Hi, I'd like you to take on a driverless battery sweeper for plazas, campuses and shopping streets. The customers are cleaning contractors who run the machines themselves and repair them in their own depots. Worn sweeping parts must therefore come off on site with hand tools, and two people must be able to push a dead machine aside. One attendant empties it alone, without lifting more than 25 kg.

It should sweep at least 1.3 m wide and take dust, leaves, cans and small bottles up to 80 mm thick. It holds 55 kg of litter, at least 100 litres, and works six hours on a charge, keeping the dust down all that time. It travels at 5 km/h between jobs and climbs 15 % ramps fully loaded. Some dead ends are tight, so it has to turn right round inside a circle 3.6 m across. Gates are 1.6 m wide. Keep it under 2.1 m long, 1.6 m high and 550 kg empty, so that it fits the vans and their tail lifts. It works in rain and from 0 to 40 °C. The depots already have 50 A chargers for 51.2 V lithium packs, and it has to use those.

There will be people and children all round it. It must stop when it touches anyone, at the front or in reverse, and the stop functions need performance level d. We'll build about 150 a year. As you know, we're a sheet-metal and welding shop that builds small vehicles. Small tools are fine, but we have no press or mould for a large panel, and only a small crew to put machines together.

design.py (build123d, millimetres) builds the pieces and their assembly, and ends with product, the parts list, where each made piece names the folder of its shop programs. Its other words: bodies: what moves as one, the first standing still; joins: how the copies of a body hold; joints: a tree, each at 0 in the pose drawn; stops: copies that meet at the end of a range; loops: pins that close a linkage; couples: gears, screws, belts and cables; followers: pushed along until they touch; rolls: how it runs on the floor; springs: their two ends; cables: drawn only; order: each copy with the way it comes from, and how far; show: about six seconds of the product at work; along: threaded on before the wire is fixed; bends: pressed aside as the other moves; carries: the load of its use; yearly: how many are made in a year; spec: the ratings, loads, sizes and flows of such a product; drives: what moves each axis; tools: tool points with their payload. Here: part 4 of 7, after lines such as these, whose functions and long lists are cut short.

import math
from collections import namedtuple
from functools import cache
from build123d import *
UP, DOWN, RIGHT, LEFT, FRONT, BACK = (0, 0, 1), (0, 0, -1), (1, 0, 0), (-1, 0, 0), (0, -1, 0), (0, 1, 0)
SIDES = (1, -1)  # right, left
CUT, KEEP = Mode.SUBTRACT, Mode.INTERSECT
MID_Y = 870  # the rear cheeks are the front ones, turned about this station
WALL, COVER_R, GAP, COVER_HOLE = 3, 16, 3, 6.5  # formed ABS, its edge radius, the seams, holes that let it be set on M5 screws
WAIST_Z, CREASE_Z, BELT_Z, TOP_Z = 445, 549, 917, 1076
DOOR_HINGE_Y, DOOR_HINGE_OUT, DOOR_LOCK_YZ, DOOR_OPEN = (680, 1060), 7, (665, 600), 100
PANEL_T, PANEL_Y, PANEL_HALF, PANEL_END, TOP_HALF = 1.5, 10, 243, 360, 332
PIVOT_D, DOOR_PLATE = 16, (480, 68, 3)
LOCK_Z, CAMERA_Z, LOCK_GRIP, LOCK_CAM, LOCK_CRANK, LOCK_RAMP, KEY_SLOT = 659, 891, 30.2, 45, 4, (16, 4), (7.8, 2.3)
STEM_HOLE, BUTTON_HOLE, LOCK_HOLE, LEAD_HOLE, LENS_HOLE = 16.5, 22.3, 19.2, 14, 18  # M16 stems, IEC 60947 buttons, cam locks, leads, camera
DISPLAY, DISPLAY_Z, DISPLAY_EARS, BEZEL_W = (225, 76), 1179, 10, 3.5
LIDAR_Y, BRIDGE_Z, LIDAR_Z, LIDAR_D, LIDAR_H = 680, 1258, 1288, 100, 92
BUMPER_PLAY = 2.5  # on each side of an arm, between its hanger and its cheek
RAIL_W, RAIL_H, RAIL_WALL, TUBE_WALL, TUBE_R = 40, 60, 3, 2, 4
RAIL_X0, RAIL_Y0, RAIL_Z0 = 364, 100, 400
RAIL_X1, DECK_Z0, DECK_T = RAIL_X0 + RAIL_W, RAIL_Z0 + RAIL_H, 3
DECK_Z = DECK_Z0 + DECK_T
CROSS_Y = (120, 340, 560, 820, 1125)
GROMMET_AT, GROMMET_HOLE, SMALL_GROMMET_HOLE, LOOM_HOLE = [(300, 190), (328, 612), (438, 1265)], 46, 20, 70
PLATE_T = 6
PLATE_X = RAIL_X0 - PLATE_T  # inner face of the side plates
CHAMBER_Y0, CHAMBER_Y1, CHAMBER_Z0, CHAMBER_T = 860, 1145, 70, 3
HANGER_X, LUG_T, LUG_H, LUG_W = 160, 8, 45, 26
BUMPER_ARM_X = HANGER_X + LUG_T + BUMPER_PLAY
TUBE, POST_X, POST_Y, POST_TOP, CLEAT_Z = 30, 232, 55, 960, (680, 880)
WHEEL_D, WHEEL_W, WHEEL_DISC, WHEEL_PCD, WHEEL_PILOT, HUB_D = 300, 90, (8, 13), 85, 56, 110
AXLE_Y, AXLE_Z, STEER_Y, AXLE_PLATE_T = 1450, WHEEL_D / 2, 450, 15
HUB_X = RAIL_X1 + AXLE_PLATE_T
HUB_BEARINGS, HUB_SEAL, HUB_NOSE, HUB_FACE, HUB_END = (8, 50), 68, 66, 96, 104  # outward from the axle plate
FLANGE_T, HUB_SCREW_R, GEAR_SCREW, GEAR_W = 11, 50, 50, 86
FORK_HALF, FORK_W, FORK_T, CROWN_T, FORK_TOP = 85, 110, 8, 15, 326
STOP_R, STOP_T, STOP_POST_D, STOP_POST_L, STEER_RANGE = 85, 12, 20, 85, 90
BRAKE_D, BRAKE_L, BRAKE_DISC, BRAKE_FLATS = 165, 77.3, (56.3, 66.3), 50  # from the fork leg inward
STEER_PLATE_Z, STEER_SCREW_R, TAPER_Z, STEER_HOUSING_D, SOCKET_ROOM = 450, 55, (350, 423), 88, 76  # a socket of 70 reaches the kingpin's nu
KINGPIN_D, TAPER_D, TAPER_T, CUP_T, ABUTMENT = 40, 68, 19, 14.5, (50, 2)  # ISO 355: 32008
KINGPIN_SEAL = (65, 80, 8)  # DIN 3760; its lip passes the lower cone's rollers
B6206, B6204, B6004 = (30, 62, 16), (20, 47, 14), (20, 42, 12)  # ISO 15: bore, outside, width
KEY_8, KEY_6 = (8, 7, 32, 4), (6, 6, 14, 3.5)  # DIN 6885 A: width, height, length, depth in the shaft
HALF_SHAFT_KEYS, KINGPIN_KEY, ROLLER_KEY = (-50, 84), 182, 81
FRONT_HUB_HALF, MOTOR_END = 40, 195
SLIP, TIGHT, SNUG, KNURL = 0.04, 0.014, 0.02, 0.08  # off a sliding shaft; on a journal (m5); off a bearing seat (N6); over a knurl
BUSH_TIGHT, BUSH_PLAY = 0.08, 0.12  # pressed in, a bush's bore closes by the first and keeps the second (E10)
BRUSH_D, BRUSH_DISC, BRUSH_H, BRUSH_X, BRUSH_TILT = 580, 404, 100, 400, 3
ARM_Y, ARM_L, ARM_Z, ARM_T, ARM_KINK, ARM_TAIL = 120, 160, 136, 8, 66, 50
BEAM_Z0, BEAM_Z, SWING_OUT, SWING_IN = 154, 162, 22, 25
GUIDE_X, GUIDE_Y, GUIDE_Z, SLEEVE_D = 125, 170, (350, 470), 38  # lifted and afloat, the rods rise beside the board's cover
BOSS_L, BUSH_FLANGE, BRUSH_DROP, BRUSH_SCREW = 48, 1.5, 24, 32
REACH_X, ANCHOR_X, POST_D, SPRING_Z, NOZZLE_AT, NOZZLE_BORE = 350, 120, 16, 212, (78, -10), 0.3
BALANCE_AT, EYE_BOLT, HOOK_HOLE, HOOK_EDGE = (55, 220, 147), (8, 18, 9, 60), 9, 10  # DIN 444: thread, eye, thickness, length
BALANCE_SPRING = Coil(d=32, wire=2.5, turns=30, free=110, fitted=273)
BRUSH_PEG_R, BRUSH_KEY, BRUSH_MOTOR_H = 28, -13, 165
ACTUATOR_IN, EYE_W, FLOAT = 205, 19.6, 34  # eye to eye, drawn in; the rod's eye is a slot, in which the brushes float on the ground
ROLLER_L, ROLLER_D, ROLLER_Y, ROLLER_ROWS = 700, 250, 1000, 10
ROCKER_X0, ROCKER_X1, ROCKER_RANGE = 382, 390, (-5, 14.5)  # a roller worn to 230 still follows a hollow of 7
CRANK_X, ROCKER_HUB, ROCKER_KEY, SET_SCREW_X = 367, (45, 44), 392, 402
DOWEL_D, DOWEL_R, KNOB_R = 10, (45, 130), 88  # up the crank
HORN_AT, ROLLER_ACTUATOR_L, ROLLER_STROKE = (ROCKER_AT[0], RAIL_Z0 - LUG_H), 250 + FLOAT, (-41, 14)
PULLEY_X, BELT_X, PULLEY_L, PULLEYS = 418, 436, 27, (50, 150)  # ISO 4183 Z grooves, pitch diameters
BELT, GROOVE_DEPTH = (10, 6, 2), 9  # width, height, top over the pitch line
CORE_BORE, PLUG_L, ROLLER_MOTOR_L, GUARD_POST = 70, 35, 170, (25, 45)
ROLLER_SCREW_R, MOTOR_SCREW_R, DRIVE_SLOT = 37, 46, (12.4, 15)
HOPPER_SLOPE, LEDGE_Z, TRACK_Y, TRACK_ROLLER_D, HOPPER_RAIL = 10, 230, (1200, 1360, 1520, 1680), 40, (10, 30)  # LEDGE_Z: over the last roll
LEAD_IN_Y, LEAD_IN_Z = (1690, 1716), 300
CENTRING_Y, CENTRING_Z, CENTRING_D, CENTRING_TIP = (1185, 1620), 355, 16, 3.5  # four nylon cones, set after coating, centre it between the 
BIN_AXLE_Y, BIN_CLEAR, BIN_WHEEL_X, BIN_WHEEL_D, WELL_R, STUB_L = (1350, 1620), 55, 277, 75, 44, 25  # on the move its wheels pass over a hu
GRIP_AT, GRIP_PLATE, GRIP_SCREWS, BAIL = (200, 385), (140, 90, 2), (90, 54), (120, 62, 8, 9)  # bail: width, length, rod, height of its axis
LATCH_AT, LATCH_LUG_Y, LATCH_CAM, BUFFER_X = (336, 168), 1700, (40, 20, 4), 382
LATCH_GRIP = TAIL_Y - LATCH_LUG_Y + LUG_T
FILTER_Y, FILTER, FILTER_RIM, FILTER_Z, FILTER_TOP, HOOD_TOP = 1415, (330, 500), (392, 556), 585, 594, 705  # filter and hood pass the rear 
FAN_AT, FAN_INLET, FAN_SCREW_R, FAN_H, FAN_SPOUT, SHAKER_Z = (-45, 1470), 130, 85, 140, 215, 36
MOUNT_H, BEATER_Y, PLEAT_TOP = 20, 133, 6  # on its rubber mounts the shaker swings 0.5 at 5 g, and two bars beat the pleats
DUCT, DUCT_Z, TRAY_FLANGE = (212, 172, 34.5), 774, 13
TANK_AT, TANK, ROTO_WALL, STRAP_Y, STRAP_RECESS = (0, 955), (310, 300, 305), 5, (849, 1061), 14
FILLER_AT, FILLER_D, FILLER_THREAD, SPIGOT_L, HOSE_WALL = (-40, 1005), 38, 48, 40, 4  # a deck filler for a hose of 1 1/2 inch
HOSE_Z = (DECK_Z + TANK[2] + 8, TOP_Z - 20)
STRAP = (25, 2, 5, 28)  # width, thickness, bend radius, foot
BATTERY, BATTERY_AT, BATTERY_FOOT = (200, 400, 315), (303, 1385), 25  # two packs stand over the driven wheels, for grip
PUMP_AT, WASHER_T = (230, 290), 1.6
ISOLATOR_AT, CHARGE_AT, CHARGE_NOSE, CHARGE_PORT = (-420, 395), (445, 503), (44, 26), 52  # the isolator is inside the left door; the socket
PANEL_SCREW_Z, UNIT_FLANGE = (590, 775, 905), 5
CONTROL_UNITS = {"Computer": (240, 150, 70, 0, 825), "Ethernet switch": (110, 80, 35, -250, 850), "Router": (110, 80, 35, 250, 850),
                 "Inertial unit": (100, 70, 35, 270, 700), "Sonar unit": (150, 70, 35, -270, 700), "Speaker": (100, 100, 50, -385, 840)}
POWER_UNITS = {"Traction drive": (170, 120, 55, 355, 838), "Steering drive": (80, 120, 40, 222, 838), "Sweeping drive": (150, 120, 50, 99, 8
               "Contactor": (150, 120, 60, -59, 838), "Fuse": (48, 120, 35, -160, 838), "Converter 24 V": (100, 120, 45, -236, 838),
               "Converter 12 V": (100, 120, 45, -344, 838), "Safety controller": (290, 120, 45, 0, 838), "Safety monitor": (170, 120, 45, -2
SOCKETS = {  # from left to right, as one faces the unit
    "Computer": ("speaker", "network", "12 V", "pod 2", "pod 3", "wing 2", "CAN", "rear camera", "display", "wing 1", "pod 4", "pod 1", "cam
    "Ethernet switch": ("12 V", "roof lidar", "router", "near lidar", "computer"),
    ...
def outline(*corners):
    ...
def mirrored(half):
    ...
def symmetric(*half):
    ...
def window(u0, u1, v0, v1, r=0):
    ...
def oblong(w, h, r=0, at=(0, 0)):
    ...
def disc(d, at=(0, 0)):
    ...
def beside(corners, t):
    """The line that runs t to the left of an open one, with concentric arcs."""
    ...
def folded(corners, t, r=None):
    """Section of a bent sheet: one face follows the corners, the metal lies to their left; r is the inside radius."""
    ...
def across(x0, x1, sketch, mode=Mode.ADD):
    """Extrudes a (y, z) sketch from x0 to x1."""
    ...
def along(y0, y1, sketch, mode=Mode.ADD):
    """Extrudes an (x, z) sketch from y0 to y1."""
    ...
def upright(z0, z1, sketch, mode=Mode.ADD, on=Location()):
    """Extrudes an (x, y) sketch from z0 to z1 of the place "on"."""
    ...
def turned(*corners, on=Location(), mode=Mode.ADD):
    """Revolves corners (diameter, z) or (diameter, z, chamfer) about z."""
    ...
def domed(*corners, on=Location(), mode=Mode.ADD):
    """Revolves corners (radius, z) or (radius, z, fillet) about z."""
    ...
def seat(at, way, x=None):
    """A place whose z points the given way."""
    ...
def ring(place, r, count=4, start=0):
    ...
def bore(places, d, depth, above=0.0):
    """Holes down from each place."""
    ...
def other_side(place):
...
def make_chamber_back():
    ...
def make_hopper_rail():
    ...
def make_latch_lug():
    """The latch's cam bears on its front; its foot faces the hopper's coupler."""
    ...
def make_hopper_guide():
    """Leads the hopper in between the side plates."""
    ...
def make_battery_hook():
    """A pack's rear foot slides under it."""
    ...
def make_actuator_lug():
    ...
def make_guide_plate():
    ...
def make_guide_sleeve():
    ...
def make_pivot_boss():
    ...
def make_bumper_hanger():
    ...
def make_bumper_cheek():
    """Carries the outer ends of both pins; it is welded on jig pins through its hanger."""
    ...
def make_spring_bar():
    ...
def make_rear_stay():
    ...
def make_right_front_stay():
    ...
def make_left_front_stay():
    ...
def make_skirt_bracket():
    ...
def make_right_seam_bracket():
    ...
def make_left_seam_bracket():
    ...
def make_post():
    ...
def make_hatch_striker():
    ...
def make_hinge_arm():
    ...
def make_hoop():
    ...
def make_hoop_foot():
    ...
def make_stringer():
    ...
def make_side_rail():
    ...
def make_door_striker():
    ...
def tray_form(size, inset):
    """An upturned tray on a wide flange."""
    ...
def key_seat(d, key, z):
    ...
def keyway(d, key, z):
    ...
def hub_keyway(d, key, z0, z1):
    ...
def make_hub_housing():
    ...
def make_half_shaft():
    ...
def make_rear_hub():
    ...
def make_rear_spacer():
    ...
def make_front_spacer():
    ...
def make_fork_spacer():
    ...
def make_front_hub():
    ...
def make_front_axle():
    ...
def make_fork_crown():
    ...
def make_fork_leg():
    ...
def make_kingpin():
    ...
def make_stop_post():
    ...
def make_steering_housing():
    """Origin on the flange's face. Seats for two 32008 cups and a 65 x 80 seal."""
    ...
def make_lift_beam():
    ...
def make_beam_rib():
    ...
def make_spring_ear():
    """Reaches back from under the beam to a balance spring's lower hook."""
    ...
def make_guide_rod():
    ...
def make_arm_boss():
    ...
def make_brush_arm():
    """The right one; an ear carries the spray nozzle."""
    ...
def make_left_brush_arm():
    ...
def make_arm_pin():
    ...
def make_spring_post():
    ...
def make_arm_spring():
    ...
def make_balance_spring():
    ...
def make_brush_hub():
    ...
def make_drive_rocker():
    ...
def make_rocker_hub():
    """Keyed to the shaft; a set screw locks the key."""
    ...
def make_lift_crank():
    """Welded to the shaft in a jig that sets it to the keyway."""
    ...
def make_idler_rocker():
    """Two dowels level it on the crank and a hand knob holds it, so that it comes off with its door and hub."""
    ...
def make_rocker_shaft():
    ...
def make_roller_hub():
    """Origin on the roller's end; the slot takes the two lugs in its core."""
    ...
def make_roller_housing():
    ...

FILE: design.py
def make_filter_wall():
    x, y = FILTER[0] / 2 + 4, FILTER[1] / 2 + 4
    with BuildPart() as wall:
        upright(0, FILTER_Z - PLATE_T - DECK_Z, folded([(-x, y), (x, y), (x, -y - 2)], 2))
    return wall.part


def make_filter_ring():
    with BuildPart() as flange:
        upright(-PLATE_T, 0, oblong(*FILTER_RIM, 6) - oblong(FILTER[0] + 4, FILTER[1] + 4, 3))
        screw_holes("filter hood", tapped=True, at=Pos(0, FILTER_Y, FILTER_Z))
    return flange.part


@cache
def hood_form(inset):
    high, lean = HOOD_TOP - FILTER_TOP - inset, math.radians(6)
    with BuildPart() as form:
        with BuildSketch():
            RectangleRounded(FILTER[0] - 2 * inset / math.cos(lean), FILTER[1] - 2 * inset / math.cos(lean), 50 - inset)
        extrude(amount=high, taper=math.degrees(lean))
        fillet(form.edges().group_by(Axis.Z)[-1], 20 - inset)
        upright(-10, WALL - inset, oblong(FILTER_RIM[0] + 30, FILTER_RIM[1] + 30))
        fillet(form.faces().filter_by(Plane.XY).sort_by(Axis.Z)[1].inner_wires()[0].edges(), 6 + inset)
    return form.part


def make_filter_hood():
    with BuildPart() as hood:
        shell_of(hood_form)
        upright(0, HOOD_TOP, oblong(*FILTER_RIM), KEEP)
        bore([FILTER_SEAT.inverse() * FAN], FAN_INLET, 6, above=1)
        bore([FILTER_SEAT.inverse() * GLAND], STEM_HOLE, 6, above=1)
        screw_holes("filter hood", "fan", at=FILTER_SEAT)
    return hood.part


def make_shaker_frame():
    with BuildPart() as frame:
        upright(0, CHAMBER_T, oblong(130, 480, 8))
        bore([Pos(0, s * y, CHAMBER_T) for s in SIDES for y in (95, 172)], 62, CHAMBER_T)
        screw_holes("shaker frame", "shaker", at=SHAKER_FRAME)
    return frame.part


def make_beater_bar():
    with BuildPart() as bar:
        along(-CHAMBER_T / 2, CHAMBER_T / 2, window(-150, 150, -MOUNT_H - PLEAT_TOP, 0, 4))
    return bar.part


def duct_window():
    return oblong(98, 77, 10, tuple((DUCT_SEAT.inverse() * SPOUT).position)[:2])


def make_exhaust_duct():
    """Leads the fan's air out through the rear hatch's louvres."""
    w, h, depth = DUCT
    with BuildPart() as duct:
        shell_of(lambda inset: tray_form(DUCT, inset))
        upright(0, depth, oblong(w + 2 * TRAY_FLANGE, h + 2 * TRAY_FLANGE), KEEP)
        upright(depth - WALL - 1, depth, duct_window(), CUT)
    return duct.part


@cache
def tank_form(inset):
    (w, l, h), y, low = TANK, STRAP_Y[1] - TANK_AT[1], TANK[2] - STRAP_RECESS  # recesses locate the straps
    half = [(l / 2, 0, 16), (l / 2, h, 16), (y + 15.5, h, 10), (y + 14, low, 1.5), (y - 14, low, 1.5), (y - 15.5, h, 10)]
    section = mirrored(half)
    with BuildPart() as form:
        across(inset - w / 2, w / 2 - inset, outline(*beside([section[-1], *section, section[0]], inset)[1:-1]))
        ends = form.edges().group_by(Axis.X)
        fillet(ends[0] + ends[-1], 8 - inset)
        neck = beside([(FILLER_D / 2 + 10, 0), (FILLER_D / 2, 0, 5), (FILLER_D / 2, SPIGOT_L + 8, 6), (0, SPIGOT_L + 8)], inset)
        domed((0, -10), (neck[0][0], -10), *neck, on=NECK)
    return form.part


def make_water_tank():
    with BuildPart() as tank:
        add(tank_form(0))
        add(tank_form(ROTO_WALL), mode=CUT)
        bore(lifted([NECK], SPIGOT_L + 8), 25, 8)
        bore([OUTLET, RETURN, VENT, LEVEL_SWITCH], 20, 8)
    return tank.part


def make_tank_strap():
    x, (w, t, r, foot) = TANK[0] / 2 + 0.5, STRAP
    with BuildPart() as strap:
        along(-w / 2, w / 2, folded(mirrored([(x, TANK[2] - STRAP_RECESS), (x, 0), (x + foot, 0)]), t, r))
        screw_holes("straps", at=Pos(TANK_AT[0], STRAP_Y[0], DECK_Z))
    return strap.part


# ======== Standard parts ========

def hexagon(flats):
    return outline(*[tuple(Vector(flats / math.sqrt(3), 0).rotate(Axis.Z, 60 * k))[:2] for k in range(6)])


@cache
def make_screw(head, d, length):
    across_head, high, key = HEADS[head][d]
    with BuildPart() as screw:
        if head == "Cap":
            turned((0, 0), (across_head, 0), (across_head, high, 0.09 * d), (0, high))
        else:
            domed((0, 0), (across_head / 2, 0), (across_head / 2, high, 0.8 * high), (0, high))
        turned((0, 0), (d, 0), (d, -length, 0.1 * d), (0, -length))
        if key:
            upright(0.45 * high, high, hexagon(key), CUT)
    return screw.part


def plain_ring(bore_d, d, z0, z1):
    with BuildPart() as washer:
        turned((bore_d, z0), (d, z0), (d, z1), (bore_d, z1))
    return washer.part


def make_large_end_washer():
    return plain_ring(10.5, 36, 0, 4)


def make_small_end_washer():
    return plain_ring(8.5, 30, 0, 3)


def make_wide_washer():
    return plain_ring(6.4, 18, -WASHER_T, 0)


def make_plain_washer():
    """ISO 7089 M8; it bridges a slot of the drive rocker."""
    return plain_ring(8.4, 16, 0, WASHER_T)


def make_cover_sleeve(d, t):
    with BuildPart() as sleeve:
        turned((5.3, 0), (d, 0), (d, -t), (7, -t), (7, -t - WALL), (5.3, -t - WALL))
    return sleeve.part


def make_dowel():
    with BuildPart() as dowel:  # ISO 8734, 10 x 26
        turned((0, -14), (DOWEL_D, -14, 0.8), (DOWEL_D, 12, 1.5), (0, 12))
    return dowel.part


def make_set_screw():
    with BuildPart() as screw:  # ISO 4026 M8 x 8
        turned((0, -8), (8, -8, 0.6), (8, 0), (0, 0))
        upright(-3, 0, hexagon(4), CUT)
    return screw.part


def make_star_knob():
    with BuildPart() as knob:
        turned((0, -20), (8, -20, 0.8), (8, 0), (22, 0), (22, 17), (50, 17, 2), (50, 32, 3), (0, 32))
        bore(ring(Pos(0, 0, 32), 29, count=7), 16, 15)
    return knob.part


def make_eye_bolt():
    """Origin under the eye."""
    d, eye, t, length = EYE_BOLT
    with BuildPart() as bolt:
        turned((0, eye - 2), (d, eye - 2), (d, eye / 2 + length, 0.8), (0, eye / 2 + length))
        across(-t / 2, t / 2, disc(eye, (0, eye / 2)) - disc(d, (0, eye / 2)))
    return bolt.part


def make_small_wheel(d):
    with BuildPart() as wheel:
        turned((10.2, 0.2, 0.5), (d, 0.2, d / 25), (d, STUB_L - 0.2, d / 25), (10.2, STUB_L - 0.2, 0.5))
    return wheel.part


def make_rubber_mount():
    with BuildPart() as mount:
        turned((0, -10), (6, -10, 0.6), (6, 0), (20, 0), (20, MOUNT_H), (6, MOUNT_H), (6, MOUNT_H - 9), (0, MOUNT_H - 9))
    return mount.part


def make_panel_nut(d, flats):
    with BuildPart() as nut:
        upright(-3, 0, hexagon(flats) - disc(d))
    return nut.part


def make_clinch_standoff():
    return plain_ring(5, 7.1, 0, DISPLAY_EARS)


def make_rivet_nut(d, wall):
    """As set; its small sunk head is left off"""
    hole, behind, threaded = RIVET_NUTS[d]
    end = -wall - behind
    with BuildPart() as nut:
        turned((d + 0.6, 0), (hole, 0), (hole, -wall), (1.3 * hole, -wall), (1.3 * hole, -wall - 1.2, 0.5), (hole, -wall - 1.2), (hole, end, 0.4), (d, end),
               (d, end + threaded), (d + 0.6, end + threaded))
    return nut.part


def make_nylon_nut():
    with BuildPart() as nut:  # ISO 7040 M6
        upright(0, 5.2, hexagon(10) - disc(6))
        turned((6, 5.2), (9.4, 5.2), (9.4, 7, 0.7), (6, 7))
    return nut.part


def make_thin_nut(d, flats, high):
    with BuildPart() as nut:  # ISO 4035
        upright(0, high, hexagon(flats) - disc(d))
    return nut.part


def make_shoulder_screw(d, length, thread):
    with BuildPart() as screw:  # ISO 7379
        turned((0, -d - 3), (thread, -d - 3, 0.6), (thread, 0), (d, 0), (d, length), (1.6 * d, length), (1.6 * d, length + 0.7 * d, 0.6), (0, length + 0.7 * d))
        upright(length + 0.3 * d, length + d, hexagon(d / 2), CUT)
    return screw.part


def make_standoff(d, flats, length):
    with BuildPart() as standoff:
        upright(0, length, hexagon(flats))
        upright(-d - 3, 0, disc(d))
        upright(length - d - 4, length, disc(d), CUT)
    return standoff.part


def make_key(key):
    with BuildPart() as part:
        with BuildSketch():
            SlotOverall(key[2], key[0])
        extrude(amount=key[1])
        chamfer(part.faces().sort_by(Axis.Z)[0].edges() + part.faces().sort_by(Axis.Z)[-1].edges(), 0.3)
    return part.part


def make_inner_ring(size):
    d, outside, w = size
    land, ball = d + 0.3 * (outside - d), 0.28 * (outside - d)
    with BuildPart() as part:
        turned((d, 0, 0.6), (land, 0), (land, w), (d, w, 0.6))
        with Locations((0, 0, w / 2)):
            Torus((d + outside) / 4, ball / 2 + 0.05, mode=CUT)
    return part.part


def make_outer_ring(size):
    """With its balls, drawn as one ring, and both seals."""
    d, outside, w = size
    lip, land, ball = d + 0.3 * (outside - d) + 0.2, outside - 0.3 * (outside - d), 0.28 * (outside - d)
    with BuildPart() as part:
        turned((land, 0), (outside, 0, 0.6), (outside, w, 0.6), (land, w), (land, w - 0.5), (lip, w - 0.5), (lip, w - 1.5), (land, w - 1.5),
               (land, 1.5), (lip, 1.5), (lip, 0.5), (land, 0.5))
        with Locations((0, 0, w / 2)):
            Torus((d + outside) / 4, ball / 2)
    return part.part


def make_taper_cup():
    with BuildPart() as cup:  # 32008
        turned((57, 0), (TAPER_D, 0, 1), (TAPER_D, CUP_T), (63.5, CUP_T))
    return cup.part


def make_taper_cone():
    with BuildPart() as cone:  # 32008, with its rollers
        turned((KINGPIN_D, 0, 0.5), (48, 0), (48, 3), (58.25, 3), (63.4, CUP_T), (53, 16), (53, TAPER_T), (KINGPIN_D, TAPER_T, 1.2))
    return cone.part


def make_lock_nut():
    with BuildPart() as nut:  # GUK 40 x 1.5
        turned((KINGPIN_D, 0), (50, 0), (56, 2), (56, 9, 0.5), (50, 9), (50, 12, 1), (KINGPIN_D, 12))
        with PolarLocations(28, 4):
            Box(5, 6, 20, mode=CUT)
    return nut.part


def make_shaft_seal(d, outside, w):
    with BuildPart() as seal:
        turned((d + 3, 0), (outside + 0.2, 0, 0.5), (outside + 0.2, w), (outside - 4, w), (outside - 4, 2), (d + 6, 2), (d + 6, w - 1), (d, w - 1), (d, w - 3))
    return seal.part


def make_bush(d, length):
    """Origin under the flange."""
    free = d + BUSH_TIGHT + BUSH_PLAY
    with BuildPart() as bush:
        turned((free, BUSH_FLANGE), (d + 10, BUSH_FLANGE), (d + 10, 0), (d + 3 + BUSH_TIGHT, 0), (d + 3 + BUSH_TIGHT, BUSH_FLANGE - length, 0.4),
               (free, BUSH_FLANGE - length))
    return bush.part


def make_gland():
    with BuildPart() as gland:
        stem(8)
        upright(0, 5, hexagon(19))
        domed((0, 5), (9, 5), (9, 20, 4), (0, 20))
        upright(-8, 20, disc(5.2), CUT)
    return gland.part


def make_grommet(d, t):
    with BuildPart() as grommet:
        turned((d - 6, 2), (d + 6, 2, 1), (d + 6, 0), (d, 0), (d, -t), (d + 3, -t), (d, -t - 2), (d - 6, -t - 2))
    return grommet.part


# ======== Bought drives and wheels ========

def make_tyre():
    r, w = WHEEL_D / 2, WHEEL_W / 2
    with BuildPart() as tyre:
        domed((100, 8 - w), (108, 8 - w), (120, -w, 20), (r, -w, 16), (r, w, 16), (120, w, 20), (108, w - 8), (100, w - 8))
        for z in (-22, -8, 8, 22):
            domed((r - 5, z - 1.5), (r, z - 2.5), (r, z + 2.5), (r - 5, z + 1.5), mode=CUT)
    return tyre.part


def make_rim():
    w, (z0, z1) = WHEEL_W / 2 - 5, WHEEL_DISC
    with BuildPart() as rim:
        turned((192, -w), (216, -w, 1), (216, 3 - w), (200, 3 - w), (200, w - 3), (216, w - 3), (216, w, 1), (192, w), (192, z1),
               (WHEEL_PILOT + 0.2, z1), (WHEEL_PILOT + 0.2, z0, 0.8), (192, z0))
        screw_holes("wheels", at=FRONT_HUB)
    return rim.part


def release_lever(place, length):
    """Lifts a spring brake by hand and latches, so that a dead machine can be pushed. The switch beside it then opens the stop circuit."""
    domed((0, 0), (4, 0), (4, length - 24), (10, length - 24, 4), (10, length, 8), (0, length), on=place)
    upright(-RELEASE_SWITCH.position.Z, 0, oblong(12, 20, 2), on=place * RELEASE_SWITCH)


def make_front_brake():
    """Magnet, armature, dust band and friction flange; origin on its back."""
    z0, z1 = BRAKE_DISC
    with BuildPart() as brake:
        turned((60, 0), (BRAKE_D, 0, 3), (BRAKE_D, BRAKE_L, 1), (75, BRAKE_L), (75, z1), (128, z1), (128, z0), (60, z0))
        release_lever(FRONT_RELEASE, 75)
        screw_holes("front brake", tapped=True, at=FRONT_BRAKE)
    return brake.part


def make_brake_disc():
    with BuildPart() as rotor:
        upright(BRAKE_DISC[0] + 0.15, BRAKE_DISC[1] - 0.15, disc(124) - oblong(BRAKE_FLATS + 0.2, BRAKE_FLATS + 0.2, 8))
    return rotor.part


def make_gearbox():
    """Bevel gearbox with a planetary first stage along +x; origin on its flange."""
    with BuildPart() as case:
        upright(0, FLANGE_T, oblong(124, 124, 12))
        turned((0, 0), (112, 0), (112, GEAR_W, 6), (0, GEAR_W))
        across(0, 78, disc(68, (0, GEAR_W / 2)))
        across(78, 90, oblong(80, 80, 8, (0, GEAR_W / 2)))
        turned((0, 0), (45.1, 0), (45.1, 13.8), (100, 13.8), (100, 72.2), (45.1, 72.2), (45.1, GEAR_W), (0, GEAR_W), mode=CUT)
        screw_holes("steering gear", at=STEERING)
    return case.part


def make_gearbox_output():
    with BuildPart() as sleeve:
        turned((25, 1, 1), (45, 1), (45, 14), (96, 14), (96, 22), (70, 29), (52, 29), (52, 72), (45, 72), (45, GEAR_W - 1), (25, GEAR_W - 1))
        hub_keyway(25, KEY_8, 0, GEAR_W)
    return sleeve.part


def make_servo_motor(frame):
    with BuildPart() as motor:
        across(90, MOTOR_END, oblong(frame, frame, frame / 6, (0, GEAR_W / 2)))
        for x in (102, MOTOR_END - 14):
            across(x, x + 2, oblong(frame, frame, at=(0, GEAR_W / 2)) - oblong(frame - 3, frame - 3, frame / 6, (0, GEAR_W / 2)), CUT)
    return motor.part


def make_motor_can(d, start, length):
    with BuildPart() as can:
        turned((0, 0), (d, 0), (d, length, 2), (0, length), on=seat((MOTOR_END + start, 0, GEAR_W / 2), RIGHT))
    return can.part


def make_traction_brake():
    with BuildPart() as brake:
        add(make_motor_can(76, 0, 40))
        release_lever(REAR_RELEASE, 110)  # reached through the wheel arch
    return brake.part


def make_steering_encoder():
    with BuildPart() as encoder:
        turned((0, GEAR_W), (70, GEAR_W), (70, GEAR_W + 4), (58, GEAR_W + 4), (58, GEAR_W + 30, 2), (0, GEAR_W + 30))
    return encoder.part


def make_proximity_switch():
    with BuildPart() as switch:
        turned((0, -0.5), (12, -0.5, 0.5), (12, -40), (0, -40))
        upright(-STOP_T - 4, -STOP_T, hexagon(17))
    return switch.part


def make_actuator_body():
    """Origin in the rear eye, the pin along y, the rod toward +z."""
    with BuildPart() as body:
        upright(16, 46, Face(wrap((0, 0, 22), (38, 0, 22))))
        along(-EYE_W / 2, EYE_W / 2, Face(wrap((0, 0, 11), (0, 20, 11))) - disc(10.1))
        turned((20.1, 46), (33, 46), (33, ACTUATOR_IN - 36), (36, ACTUATOR_IN - 36), (36, ACTUATOR_IN - 22, 1), (20.1, ACTUATOR_IN - 22))
        turned((0, 46), (36, 46), (36, 104, 3), (0, 104), on=Pos(38, 0, 0))
    return body.part


def make_actuator_rod():
    with BuildPart() as rod:
        upright(48 - ACTUATOR_IN - FLOAT, -16 - FLOAT, disc(20))
        along(-EYE_W / 2, EYE_W / 2, Face(wrap((0, 0, 11), (0, -8 - FLOAT, 11))) - Face(wrap((0, 0, 6.55), (0, -FLOAT, 6.55))))
    return rod.part


def make_float_bush():
    with BuildPart() as bush:
        along(-EYE_W / 2, EYE_W / 2, disc(13) - disc(10.1))
    return bush.part


def make_reach_body():
    with BuildPart() as body:
        across(-130, 0, window(-15, 15, 0, 36, 4))
        for place in SCREWS["reach"][3][:2]:
            upright(-4, 0, oblong(20, 20, 3), on=REACHES[0].inverse() * place)
        screw_holes("reach", at=REACHES[0])
        across(-70, 0, disc(14.1, (0, 18)), CUT)
    return body.part


def make_reach_rod():
    face = BRUSH_X - POST_D / 2 - REACH_X
    with BuildPart() as rod:
        turned((0, -45), (14, -45), (14, face - 5), (26, face - 5), (26, face, 1), (0, face), on=seat((0, 0, 18), RIGHT))
    return rod.part


def make_brush_motor():
    with BuildPart() as motor:
        upright(ARM_T, ARM_T + 10, oblong(80, 80, 8))
        turned((0, 1), (40, 1, 0.5), (40, ARM_T), (72, ARM_T), (72, 70, 2), (64, 70), (64, BRUSH_MOTOR_H - 20), (68, BRUSH_MOTOR_H - 20), (68, BRUSH_MOTOR_H, 4),
               (0, BRUSH_MOTOR_H))
        turned((0, 0), (25.1, 0), (25.1, 29.9), (56, 29.9), (56, 44.1), (0, 44.1), mode=CUT)
        screw_holes("brush motors", at=BRUSH_HEADS[0])
    return motor.part


def make_brush_shaft():
    end = 0.5 - BRUSH_DROP
    with BuildPart() as shaft:
        turned((0, end), (20 - SLIP, end, 0.8), (20 - SLIP, -2), (25, -2), (25, 30), (54, 30), (54, 44), (0, 44))
        keyway(20, KEY_6, BRUSH_KEY)
        bore([Pos(0, 0, end) * FLIP], 8, 16)
    return shaft.part


def make_roller_motor():
    with BuildPart() as motor:
        turned((0, 4), (40, 4, 0.5), (40, 0), (110, 0, 1), (110, -16), (102, -16), (102, -150), (110, -150), (110, -ROLLER_MOTOR_L, 5), (0, -ROLLER_MOTOR_L))
        with Locations((0, 0, -83)), PolarLocations(52, 20):
            Box(5, 3, 134)
        turned((0, 4), (25.1, 4), (25.1, -29.9), (57, -29.9), (57, -130.1), (0, -130.1), mode=CUT)
        screw_holes("roller motor", tapped=True, at=ROLLER_MOTOR)
    return motor.part


def make_roller_rotor():
    step, end = PULLEY_X - ROCKER_X0, PULLEY_X + PULLEY_L - 1 - ROCKER_X0
    with BuildPart() as rotor:
        turned((0, -130), (56, -130), (56, -30), (25, -30), (25, step), (20 - SLIP, step), (20 - SLIP, end, 0.8), (0, end))
        keyway(20, KEY_6, ROLLER_L / 2 + ROLLER_KEY - ROCKER_X0)
        bore([Pos(0, 0, end)], 8, 16)
    return rotor.part


def make_belt():
    w, h, above = BELT
    line = wrap((0, 0, PULLEYS[0] / 2), (BELT_WAY.length, 0, PULLEYS[1] / 2))
    section = symmetric((w / 2 - h * math.tan(math.radians(19)), above - h), (w / 2, above))
    with BuildPart() as belt:
        sweep(seat(line @ 0, line % 0, UP) * section, line)
    return belt.part


def make_roller():
    """A plastic core with ten chevron rows of bristles."""
    half, row = ROLLER_L / 2, [(45, -4), (ROLLER_D / 2 - 0.3, -8), (ROLLER_D / 2 - 0.3, 8), (45, 4)]
    star = outline(*[tuple(Vector(p).rotate(Axis.Z, 360 * k / ROLLER_ROWS))[:2] for k in range(ROLLER_ROWS) for p in row])
    with BuildPart() as roller:
        steps = 14
        for k in range(steps):
            z = ROLLER_L * k / steps - half
            upright(z + 2, z + ROLLER_L / steps - 2, Rot(0, 0, 3 * abs(k - (steps - 1) / 2)) * star)
        upright(1 - half, half - 1, disc(94))  # end float for the plastic's growth
        upright(-half, half, disc(CORE_BORE), CUT)
        with Locations(*[(i * (CORE_BORE / 2 - 3), 0, j * (half - PLUG_L + DRIVE_SLOT[1] / 2 - 1)) for i in SIDES for j in SIDES]):
            Box(14, DRIVE_SLOT[0] - 0.4, DRIVE_SLOT[1])
    return roller.part


def make_filter():
    pleats, depth, (w, l) = 57, 104, (310, 430)  # 5 square metres of cloth
    folds = [(w * k / (2 * pleats) - w / 2, -PLEAT_TOP - depth * (k % 2)) for k in range(2 * pleats + 1)]
    with BuildPart() as panel:
        upright(FILTER_Z - FILTER_TOP, 0, oblong(*FILTER_RIM, 6))
        upright(-depth - 20, 0, oblong(*FILTER, 3))
        upright(-depth - 20, 0, oblong(w, l), CUT)
        along(-l / 2, l / 2, outline(*folds, *[(x, z - 12) for x, z in reversed(folds)]))
        screw_holes("filter hood", at=FILTER_SEAT)
        bore([FILTER_SEAT.inverse() * p for p in MOUNTS], 6, 12)
    return panel.part


def make_shaker_motor():
    with BuildPart() as motor:
        upright(0, 8, oblong(50, 104, 8))
        across(-45, 45, disc(62, (0, SHAKER_Z)))
        across(-45, 45, disc(10.1, (0, SHAKER_Z)), CUT)
        screw_holes("shaker", at=SHAKER)
    return motor.part


def make_shaker_rotor():
    with BuildPart() as rotor:
        across(-58, 58, disc(10, (0, SHAKER_Z)))
        for x in (-55.2, 45.2):
            across(x, x + 10, disc(36, (0, SHAKER_Z - 9)))
    return rotor.part


def make_fan_case():
    def scroll(inset):
        r = 120 - inset
        return outline((-r, -r, r - 1), (r, -r, r - 1), (r, FAN_SPOUT + inset), (20 + inset, FAN_SPOUT + inset), (20 + inset, r, 6), (-r, r, r - 1))

    with BuildPart() as case:
        upright(0, 84, scroll(0))
        upright(-4, 0, oblong(132, 112, 12), on=FAN.inverse() * SPOUT)
        upright(8, 81, scroll(3), CUT)
        upright(0, 8, disc(FAN_INLET), CUT)
        with Locations((70, 213, 44)), GridLocations(10, 0, 9, 1):
            Box(2, 4, 76)  # finger guard
        turned((0, 84), (92, 84), (92, FAN_H, 4), (0, FAN_H))
        turned((0, 80), (12.1, 80), (12.1, 94.9), (51, 94.9), (51, 130.1), (0, 130.1), mode=CUT)
        screw_holes("fan", tapped=True, at=FAN)
    return case.part


def make_impeller():
    with BuildPart() as wheel:
        turned((0, 72), (200, 72), (200, 75), (12, 75), (12, 95), (50, 95), (50, 130), (0, 130))
        turned((FAN_INLET, 12), (200, 12), (200, 14), (FAN_INLET, 14))
        for place in ring(DATUM, 80, count=12):
            upright(14, 72, Rot(0, 0, 50) * oblong(40, 2), on=place)
    return wheel.part


# ======== Bought fittings and electrics ========

def make_battery():
    """Slides forward from under its hooks, then out through the side door."""
    w, l, h = BATTERY
    with BuildPart() as battery:
        upright(0, 6, oblong(w - 60, l + 2 * BATTERY_FOOT, 8))
        upright(0, h - 20, oblong(w - 6, l - 6, 8))
        upright(h - 20, h, oblong(w, l, 10))
        for place in [seat((0, s * l / 2, h - 60), (0, s, 0), RIGHT) for s in SIDES] + [seat((s * w / 2, 0, h - 60), (s, 0, 0)) for s in SIDES]:
            upright(-28, 0, oblong(120, 40, 12), CUT, on=place)  # recessed grips
        for place in BATTERY_POLES:
            turned((0, -16), (26, -16), (26, 0, 2), (0, 0), on=place)
        screw_holes("battery", at=BATTERY_SEATS[0])
    return battery.part

def sockets(name):
    """The keyed sockets on a unit's face, in its own frame."""
    w, h, d = (CONTROL_UNITS | POWER_UNITS)[name][:3]
    count = len(SOCKETS[name])
    pitch = min(26, (w - 4) / count)
    return [Pos((k - (count - 1) / 2) * pitch, 14 - h / 2, d + 6) for k in range(count)]


def make_unit(name):
    w, h, d = (CONTROL_UNITS | POWER_UNITS)[name][:3]
    with BuildPart() as unit:
        upright(0, UNIT_FLANGE, oblong(w - 8, h + 36, 5))
        upright(0, d, oblong(w, h, 5))
        with Locations((0, 15, d)), GridLocations(12, 0, w // 12 - 1, 1):
            Box(6, h - 30, 12, mode=CUT)  # cooling ribs
        for place in sockets(name):
            upright(-6, 0, outline((-6, -6), (6, -6), (6, 3), (3, 6), (-6, 6)), on=place)
        bore([Pos(0, s * (h / 2 + 9), UNIT_FLANGE) for s in SIDES], CLEARANCE[5], UNIT_FLANGE)
    return unit.part


def make_pump():
    """Diaphragm pump with its solenoid valve on top. A relief valve on its head holds 3 bar, and returns what the nozzles don't take."""
    with BuildPart() as pump:
        upright(0, 4, oblong(180, 44, 8))
        across(-20, 66, disc(56, (0, 31)))
        across(-66, -20, window(-28, 28, 3, 62, 8))
        turned((0, 62), (34, 62), (34, 96, 3), (0, 96), on=Pos(-43, 0, 0))
        turned((0, 0), (26, 0), (26, 28), (18, 28), (18, 46, 2), (0, 46), on=RELIEF_VALVE)
        screw_holes("pump", at=PUMP)
    return pump.part


def make_nozzle():
    """Its fan of water lands just ahead of the bristles."""
    with BuildPart() as nozzle:
        turned((0, -22), (8, -22), (12, -16), (12, 0), (7, 0), (7, 24), (0, 24))
        upright(0, 8, hexagon(17))
        upright(-18, 24, disc(3), CUT)
        upright(0, 8, disc(NOZZLE_BORE), CUT, on=Pos(0, 0, -16) * Rot(125, 0, 0))
    return nozzle.part


def make_level_switch():
    with BuildPart() as switch:
        turned((0, -60), (16, -60, 2), (16, -11), (18, -11), (24, -6), (22, -6), (22, 0), (28, 0), (28, 4), (12, 4), (12, 16), (0, 16))
    return switch.part


def make_deck_filler():
    low, step = HOSE_Z[1] - TOP_Z - SPIGOT_L, HOSE_Z[1] - TOP_Z + 5
    with BuildPart() as filler:
        turned((42, 5), (76, 5, 3), (76, 0), (FILLER_THREAD, 0), (FILLER_THREAD, step, 1), (FILLER_D, step), (FILLER_D, low, 1.5), (FILLER_D - 5, low),
               (FILLER_D - 5, step + 3), (42, step + 5))
    return filler.part


def make_tank_cap():
    with BuildPart() as cap:
        turned((0, -8), (42, -8, 1), (42, 5), (58, 5), (58, 13, 3), (0, 13))
        upright(3, 13, oblong(*KEY_SLOT), CUT)
    return cap.part


def make_filler_hose():
    return plain_ring(FILLER_D - 0.5, FILLER_D + 2 * HOSE_WALL, 0, HOSE_Z[1] - HOSE_Z[0])  # it stretches over both spigots


def make_hose_clamp():
    d = FILLER_D + 2 * HOSE_WALL - 1  # drawn up into the hose
    with BuildPart() as clamp:
        upright(-6, 6, disc(d + 2) - disc(d))
        across(-12, 12, disc(10, (d / 2 + 5.5, 0)))
    return clamp.part


def make_overflow_fitting():
    with BuildPart() as fitting:
        stem()
        upright(0, 6, hexagon(19))
        turned((0, 6), (10, 6), (10, 26, 0.8), (0, 26))
        upright(-14, 26, disc(7.5), CUT)
    return fitting.part


def make_tank_outlet():
    with BuildPart() as outlet:
        turned((7, -11), (18, -11), (24, -6), (22, -6), (22, 0), (28, 0), (28, 4), (10, 4), (10, 24), (7, 24))
    return outlet.part


def make_handle_plate():
    """Two tabs stop the bail square to the plate."""
    (w, h, t), (span, _, rod, axis) = GRIP_PLATE, BAIL
    with BuildPart() as plate:
        upright(0, t, window(-w / 2, w / 2, 24 - h, 24, 8))
        across(rod + 0.5 - span / 2, span / 2 - rod - 0.5, symmetric((7, 0), (7, axis + 7, 6.5)) - disc(rod + 0.3, (0, axis)))
        for s in SIDES:
            upright(0, axis + 7, oblong(12, 4, at=(s * span / 2, rod / 2 + 2)))
        screw_holes("handles", at=HANDLES[0])
    return plate.part


def make_handle():
    span, length, rod, axis = BAIL
    line = Pos(0, 0, axis) * window(-span / 2, span / 2, -length, 0, rod).outer_wire()
    with BuildPart() as bail:
        sweep(seat(line @ 0, line % 0) * disc(rod), line)
        across(rod + 2 - span / 2, span / 2 - rod - 2, disc(2 * (axis - GRIP_PLATE[2]), (-length, axis)))
    return bail.part


def make_latch_barrel():
    with BuildPart() as barrel:
        turned((16.1, 5), (28, 5, 1.5), (28, 0), (22, 0), (22, -22, 0.8), (10.1, -22), (10.1, -0.1), (16.1, -0.1))
    return barrel.part


def make_latch_plug():
    with BuildPart() as plug:
        turned((0, 5), (16, 5), (16, 0), (10, 0), (10, -22.1), (14, -22.1), (14, -LATCH_GRIP), (0, -LATCH_GRIP))
        upright(-LATCH_GRIP - LATCH_CAM[2] - 4, -LATCH_GRIP, oblong(8, 8))
        upright(-10, 5, oblong(*KEY_SLOT), CUT)
    return plug.part


def make_latch_cam():
    length, w, t = LATCH_CAM
    with BuildPart() as cam:
        upright(-LATCH_GRIP - t, -LATCH_GRIP, window(-w / 2, length, -w / 2, w / 2, 6) - oblong(8, 8))
    return cam.part


def make_centring_screw():
    end = CENTRING_TIP - CENTRING_D
    with BuildPart() as screw:
        turned((0, CENTRING_TIP), (4, CENTRING_TIP), (CENTRING_D, 0), (CENTRING_D, end, 0.8), (0, end))
        upright(end, end + 6, hexagon(8), CUT)
    return screw.part


def make_coupler():
    with BuildPart() as coupler:
        turned((0, 0), (34, 0), (34, 8, 1), (0, 8))
        stem()
    return coupler.part


def make_earth_strap():
    with BuildPart() as strap:
        upright(0, 2, window(-12, CHAIN.position.Z - 1, -12, 12, 4) - disc(CLEARANCE[6]))
    return strap.part


def hinge_leaf(way, knuckles, length):
    across(-30, 30, window(way * (DOOR_HINGE_OUT + 0.5), way * length, 0, 6, 1))
    for x0, x1 in knuckles:
        across(x0, x1, disc(2 * DOOR_HINGE_OUT - 1, (0, DOOR_HINGE_OUT)))
        across(x0, x1, window(0, way * 10, 1, 6))


def make_hinge_frame_leaf():
    with BuildPart() as leaf:
        hinge_leaf(1, [(-30, -15.1), (15.1, 30)], 32)
        across(-16, 16, disc(6, (0, DOOR_HINGE_OUT)))
        screw_holes("hinges", at=DOOR_HINGES[0])
    return leaf.part


def make_hinge_door_leaf():
    with BuildPart() as leaf:
        hinge_leaf(-1, [(-15, 15)], 40)
        across(-16, 16, disc(6, (0, DOOR_HINGE_OUT)), CUT)
        screw_holes("doors", tapped=True, at=DOOR_HINGES[0])
    return leaf.part


def make_pivot_barrel():
    with BuildPart() as barrel:
        turned((0, 2), (20, 2), (20, 0), (PIVOT_D + KNURL, 0), (PIVOT_D + KNURL, -26.8, 0.5), (9 + KNURL, -26.8), (9 + KNURL, -8), (0, -8))
    return barrel.part


def make_pivot_shaft():
    with BuildPart() as shaft:
        turned((0, -8), (9 + KNURL, -8), (9 + KNURL, -33, 0.5), (0, -33))
    return shaft.part


def make_lock_barrel():
    with BuildPart() as barrel:
        turned((13.1, 2.5), (23, 2.5, 1), (23, 0), (19, 0), (19, 0.2 - LOCK_GRIP), (11.1, 0.2 - LOCK_GRIP), (11.1, -0.1), (13.1, -0.1))
    return barrel.part


def make_lock_plug():
    with BuildPart() as plug:
        turned((0, 2.5), (13, 2.5), (13, 0), (11, 0), (11, -LOCK_GRIP), (0, -LOCK_GRIP))
        upright(-LOCK_GRIP - 4, -LOCK_GRIP, oblong(7, 7))
        upright(-12, 2.5, oblong(*KEY_SLOT), CUT)
    return plug.part


def make_lock_cam():
    with BuildPart() as cam:
        tip = -LOCK_GRIP - LOCK_CRANK
        along(-8, 8, folded([(LOCK_CAM, tip), (18, tip), (11, -LOCK_GRIP), (-8, -LOCK_GRIP)], 2))
        upright(tip - 2, 0, window(-8, LOCK_CAM, -8, 8, 5) - oblong(7, 7), KEEP)
        wing, rise = LOCK_RAMP  # its bent wings draw the door onto its seal
        across(LOCK_CAM - 15, LOCK_CAM, symmetric((8, tip), (wing, tip - rise), (wing, tip - rise - 2), (8, tip - 2)))
    return cam.part


def make_stop_button():
    with BuildPart() as button:
        domed((0, -42), (11, -42), (11, 0), (15, 0), (15, 9), (9, 9), (9, 16), (20, 16), (20, 28, 9), (0, 28))
    return button.part


def make_key_switch():
    with BuildPart() as switch:
        domed((0, -42), (11, -42), (11, 0), (15, 0), (15, 9, 2), (10, 9), (10, 16, 1), (0, 16))
        upright(2, 16, oblong(*KEY_SLOT), CUT)
    return switch.part


def service_box():
    upright(0, 4, oblong(68, 104, 8))
    upright(0, 52, oblong(68, 68, 8))
    screw_holes("services", at=ISOLATOR)


def make_isolator():
    with BuildPart() as switch:
        service_box()
        turned((0, 52), (56, 52), (56, 58, 2), (0, 58))
        upright(58, 75, oblong(12, 50, 5))
    return switch.part


def make_charge_socket():
    d, length = CHARGE_NOSE
    with BuildPart() as socket:
        service_box()
        turned((0, 0), (d, 0), (d, length - 1), (d - 3, length - 1), (d - 3, length), (d, length), (d, length + 6, 2), (0, length + 6), on=CHARGE_INLET)  # with its cap
    return socket.part


# ======== Assembly ========

def placed(part, places):
    return [place * part for place in places]


def screws_of(head, d, length):
    return placed(make_screw(head, d, length), [p for entry in SCREWS.values() if entry[:3] == (head, d, length) for p in entry[3]])


def rivet_nuts_of(d, wall):
    return placed(make_rivet_nut(d, wall), [p for name, (grip, _) in RIVETED.items() if rivet_kind(name) == (d, wall) for p in lifted(SCREWS[name][3], -grip)])


def either_side(x, t):
    """Places for a plate drawn from x = 0 to t, whose inner face stands at x."""
    return [Pos(x, 0, 0), Pos(-x - t, 0, 0)]


def turned_over(z):
    """Right and left places for a piece that is alike above and below that height."""
    return [Pos(0, 0, z) * Rot(0, a, 0) for a in (0, 180)]


def under_heads(piece):
    return [p for name in WASHERED[piece] for p in SCREWS[name][3]]


if __name__ == "__main__":
    hub_bearings = [p * Pos(0, 0, z) for p in REAR_HUBS for z in HUB_BEARINGS]
    front_bearings = [FRONT_HUB * Pos(0, 0, z) for z in (FRONT_HUB_HALF - B6004[2], -FRONT_HUB_HALF)]
    roller_bearings = [p * Pos(0, 0, ROCKER_X1 + z) for p in ROLLER_ENDS for z in (0, B6204[2])]
    tapers = [KINGPIN * Pos(0, 0, TAPER_Z[0] + TAPER_T) * FLIP, KINGPIN * Pos(0, 0, TAPER_Z[1])]
    long_keys = [p * key_seat(25, KEY_8, z) for p in REAR_HUBS for z in HALF_SHAFT_KEYS] + [
        KINGPIN * key_seat(25, KEY_8, FORK_TOP + KINGPIN_KEY), ROCKER_SHAFT * key_seat(25, KEY_8, ROCKER_KEY)]
    short_keys = [p * key_seat(20, KEY_6, BRUSH_KEY) for p in BRUSH_HEADS] + [p * key_seat(20, KEY_6, ROLLER_L / 2 + ROLLER_KEY) for p in (ROLLER_ENDS[0], MOTOR_AXIS)]
    guide_bushes, bushes = ([q for p in places for q in (p * Pos(0, 0, z0) * FLIP, p * Pos(0, 0, z1))]
                            for places, (z0, z1) in ((GUIDES, GUIDE_Z), (ARMS, (BOSS_Z, BOSS_Z + BOSS_L))))
    spring_posts = [p * Pos(0, -ARM_TAIL, ARM_T) for p in ARMS] + [Pos(s * ANCHOR_X, TAIL_POST_Y, BEAM_Z) for s in SIDES]
    large_washers = [p for name in ("hub ends", "front axle") for p in lifted(SCREWS[name][3], -4)]
    small_washers = [p for name in ("arm pins", "brushes", "roller ends", "motor pulley", "bumper spring") for p in lifted(SCREWS[name][3], -3)]
    lidar = Pos(0, LIDAR_Y, LIDAR_Z)
    rod_eyes = [LIFT_ACTUATOR * Pos(0, 0, LIFT_ACTUATOR_L), ROLLER_ACTUATOR * Pos(0, 0, ROLLER_ACTUATOR_L)]
    assembly = Compound(children=[
        DATUM * make_deck(),  # Deck-1
        *placed(make_rail(), and_turned(Pos(RAIL_X0 + RAIL_W / 2, MID_Y, RAIL_Z0 + RAIL_H / 2))),  # Rail
        *placed(make_cross_member(), [Pos(0, y, RAIL_Z0 + RAIL_H / 2) for y in CROSS_Y]),  # Cross member
        *placed(make_side_plate(), [DATUM, Pos(-PLATE_X - RAIL_X0, 0, 0)]),  # Side plate
        *placed(make_axle_plate(), pair(seat((HUB_X, AXLE_Y, AXLE_Z), RIGHT))),  # Axle plate
        KINGPIN * Pos(0, 0, STEER_PLATE_Z) * make_steering_plate(),  # Steering plate-1
        *placed(make_steering_stop(), STEER_STOPS),  # Steering stop
        DATUM * make_chamber_hood(),  # Chamber hood-1
        DATUM * make_chamber_back(),  # Chamber back-1
        *placed(make_hopper_rail(), either_side(PLATE_X - HOPPER_RAIL[0], HOPPER_RAIL[0])),  # Hopper rail
        *placed(make_latch_lug(), [Pos(0, LATCH_LUG_Y - LUG_T / 2, 0) * Rot(0, 0, a) for a in (0, 180)]),  # Latch lug
        *placed(make_hopper_guide(), turned_over(LEAD_IN_Z)),  # Hopper guide
        *placed(make_battery_hook(), [p * Pos(s * 40, BATTERY[1] / 2 + BATTERY_FOOT, 0) for p in BATTERY_SEATS for s in SIDES]),  # Battery hook
        *placed(make_actuator_lug(), ACTUATOR_PINS[:3]),  # Actuator lug
        *placed(make_guide_plate(), lifted(GUIDES, RAIL_Z0)),  # Guide plate
        *placed(make_guide_sleeve(), lifted(GUIDES, GUIDE_Z[0])),  # Guide sleeve
        *placed(make_pivot_boss(), [p * FLIP for p in lifted(ROCKER_ENDS, PLATE_X)]),  # Pivot boss
        *placed(make_bumper_hanger(), either_side(HANGER_X, LUG_T)),  # Bumper hanger
        *placed(make_bumper_cheek(), either_side(BUMPER_ARM_X + LUG_T + BUMPER_PLAY, PLATE_T)),  # Bumper cheek
        DATUM * make_spring_bar(),  # Spring bar-1
        *placed(make_skirt_bracket(), BRACKETS),  # Skirt bracket
        *placed(make_rear_stay(), REAR_STAYS),  # Rear stay
        FRONT_STAY * make_right_front_stay(),  # Right front stay-1
        other_side(FRONT_STAY) * make_left_front_stay(),  # Left front stay-1
        SEAM_BRACKET * make_right_seam_bracket(),  # Right seam bracket-1
        other_side(SEAM_BRACKET) * make_left_seam_bracket(),  # Left seam bracket-1
        *placed(make_post(), POSTS),  # Post
        *placed(make_hatch_striker(), and_turned(DATUM)),  # Hatch striker
        *placed(make_hinge_arm(), and_turned(*either_side(POST_X - TUBE / 2 - PLATE_T, PLATE_T))),  # Hinge arm
        *placed(make_filter_wall(), [Pos(0, FILTER_Y, DECK_Z) * Rot(0, 0, a) for a in (0, 180)]),  # Filter wall
        Pos(0, FILTER_Y, FILTER_Z) * make_filter_ring(),  # Filter ring-1
        *placed(make_hoop(), HOOPS),  # Hoop
        *placed(make_hoop_foot(), FEET),  # Hoop foot
        *placed(make_stringer(), STRINGERS),  # Stringer
        *placed(make_side_rail(), and_turned(SIDE_RAIL)),  # Side rail
        *placed(make_door_striker(), and_turned(DATUM)),  # Door striker
        *placed(make_grommet(GROMMET_HOLE, DECK_T), GROMMETS),  # Grommet
        HATCH_GROMMET * make_grommet(SMALL_GROMMET_HOLE, PANEL_T),  # Hatch grommet-1
        Pos(0, LIDAR_Y, TOP_Z) * make_roof_grommet(),  # Roof grommet-1
        Pos(0, LIDAR_Y, BRIDGE_Z) * make_grommet(SMALL_GROMMET_HOLE, 3),  # Bridge grommet-1

        *placed(make_hub_housing(), REAR_HUBS),  # Hub housing
        *placed(make_half_shaft(), REAR_HUBS),  # Half shaft
        *placed(make_rear_hub(), REAR_HUBS),  # Rear hub
        *placed(make_rear_spacer(), lifted(REAR_HUBS, HUB_BEARINGS[0] + B6206[2])),  # Rear spacer
        *placed(make_inner_ring(B6206), hub_bearings),  # Hub bearing inner
        *placed(make_outer_ring(B6206), hub_bearings),  # Hub bearing outer
        *placed(make_shaft_seal(40, B6206[1], 7), [p * FLIP for p in lifted(REAR_HUBS, HUB_SEAL + 7)]),  # Shaft seal
        *placed(make_gearbox(), TRACTION),  # Traction gearbox
        *placed(make_gearbox_output(), TRACTION),  # Traction output
        *placed(make_servo_motor(80), TRACTION),  # Traction motor
        *placed(make_traction_brake(), TRACTION),  # Traction brake
        *placed(make_motor_can(58, 40, 25), TRACTION),  # Traction encoder
        *placed(make_tyre(), WHEELS),  # Tyre
        *placed(make_rim(), WHEELS),  # Rim
        KINGPIN * make_fork_crown(),  # Fork crown-1
        *placed(make_fork_leg(), [KINGPIN * p for p in either_side(FORK_HALF, FORK_T)]),  # Fork leg
        KINGPIN * Pos(0, 0, FORK_TOP) * make_kingpin(),  # Kingpin-1
        KINGPIN * Pos(0, STOP_R, FORK_TOP - CROWN_T) * make_stop_post(),  # Stop post-1
        KINGPIN * Pos(0, 0, STEER_PLATE_Z) * make_steering_housing(),  # Steering housing-1
        *placed(make_taper_cup(), tapers),  # Taper cup
        *placed(make_taper_cone(), tapers),  # Taper cone
        KINGPIN * Pos(0, 0, TAPER_Z[0] - 11) * make_shaft_seal(*KINGPIN_SEAL),  # Kingpin seal-1
        tapers[1] * Pos(0, 0, TAPER_T) * make_lock_nut(),  # Kingpin nut-1
        STEERING * make_gearbox(),  # Steering gearbox-1
        STEERING * make_gearbox_output(),  # Steering output-1
        STEERING * make_servo_motor(60),  # Steering motor-1
        STEERING * make_steering_encoder(),  # Steering encoder-1
        *placed(make_proximity_switch(), STEER_STOPS),  # Proximity switch
        FRONT_HUB * make_front_hub(),  # Front hub-1
        FRONT_HUB * make_front_axle(),  # Front axle-1
        FRONT_BRAKE * make_front_brake(),  # Front brake-1
        FRONT_BRAKE * make_brake_disc(),  # Brake disc-1
        FRONT_HUB * Pos(0, 0, B6004[2] - FRONT_HUB_HALF) * make_front_spacer(),  # Front spacer-1
        *placed(make_fork_spacer(), [FRONT_HUB * Pos(0, 0, z) for z in (FRONT_HUB_HALF, -FORK_HALF)]),  # Fork spacer
        *placed(make_inner_ring(B6004), front_bearings),  # Front bearing inner
        *placed(make_outer_ring(B6004), front_bearings),  # Front bearing outer

        DATUM * make_lift_beam(),  # Lift beam-1
        Pos(0, ARM_Y, BEAM_Z) * make_beam_rib(),  # Beam rib-1
        *placed(make_spring_ear(), pair(Pos(BALANCE_AT[0], 0, 0))),  # Spring ear
        *placed(make_balance_spring(), BALANCES),  # Balance spring
        *placed(make_eye_bolt(), lifted(BALANCES, BALANCE_SPRING.fitted)),  # Eye bolt
        *placed(make_thin_nut(8, 13, 4), EYE_BOLT_HOLES + [p * FLIP for p in lifted(EYE_BOLT_HOLES, -DECK_T)]),  # Eye bolt nut
        *placed(make_guide_rod(), lifted(GUIDES, BEAM_Z)),  # Guide rod
        *placed(make_arm_boss(), lifted(ARMS, BOSS_Z)),  # Arm boss
        *placed(make_bush(20, 16.5), bushes),  # Bush
        ARMS[0] * make_brush_arm(),  # Brush arm-1
        ARMS[1] * make_left_brush_arm(),  # Left brush arm-1
        *placed(make_arm_pin(), ARMS),  # Arm pin
        *placed(make_spring_post(), spring_posts),  # Spring post
        *placed(make_arm_spring(), pair(seat((ANCHOR_X + POST_D / 2, TAIL_POST_Y, SPRING_Z), RIGHT))),  # Arm spring
        *placed(make_reach_body(), REACHES),  # Reach actuator
        *placed(make_reach_rod(), REACHES),  # Reach rod
        *placed(make_brush_motor(), BRUSH_HEADS),  # Brush motor
        *placed(make_brush_shaft(), BRUSH_HEADS),  # Brush shaft
        *placed(make_brush_hub(), lifted(BRUSH_HEADS, -BRUSH_DROP)),  # Brush hub
        *placed(make_side_brush(), lifted(BRUSH_HEADS, -BRUSH_DROP)),  # Side brush
        *placed(make_nozzle(), NOZZLES),  # Nozzle
        *placed(make_actuator_body(), [LIFT_ACTUATOR, ROLLER_ACTUATOR]),  # Lift actuator
        *placed(make_actuator_rod(), rod_eyes),  # Lift rod
        *placed(make_float_bush(), rod_eyes),  # Float bush
        *placed(make_shoulder_screw(10, 20, 8), ACTUATOR_PINS + BUMPER_PINS),  # Actuator pin
        *placed(make_thin_nut(8, 13, 4), [p * FLIP for p in lifted(ACTUATOR_PINS[:3] + BUMPER_PINS + BIN_WHEELS, -LUG_T)]),  # Pin nut

        Pos(ROCKER_X0, 0, 0) * make_drive_rocker(),  # Drive rocker-1
        Pos(-ROCKER_X1, 0, 0) * make_idler_rocker(),  # Idler rocker-1
        ROCKER_SHAFT * make_rocker_shaft(),  # Rocker shaft-1
        ROCKER_SHAFT * Pos(0, 0, CRANK_X) * make_rocker_hub(),  # Rocker hub-1
        ROCKER_SHAFT * key_seat(25, KEY_8, SET_SCREW_X) * Pos(0, 0, KEY_8[1] + 8) * make_set_screw(),  # Set screw-1
        Pos(-ROCKER_X0, 0, 0) * make_lift_crank(),  # Lift crank-1
        *placed(make_dowel(), DOWELS),  # Dowel
        IDLER_KNOB * make_star_knob(),  # Star knob-1
        *placed(make_bush(25, 21.5), lifted(ROCKER_ENDS, RAIL_X0 + 1) + guide_bushes),  # Rocker bush
        *placed(make_roller_hub(), lifted(ROLLER_ENDS, ROLLER_L / 2)),  # Roller hub
        *placed(make_roller_housing(), lifted(ROLLER_ENDS, ROCKER_X1)),  # Roller housing
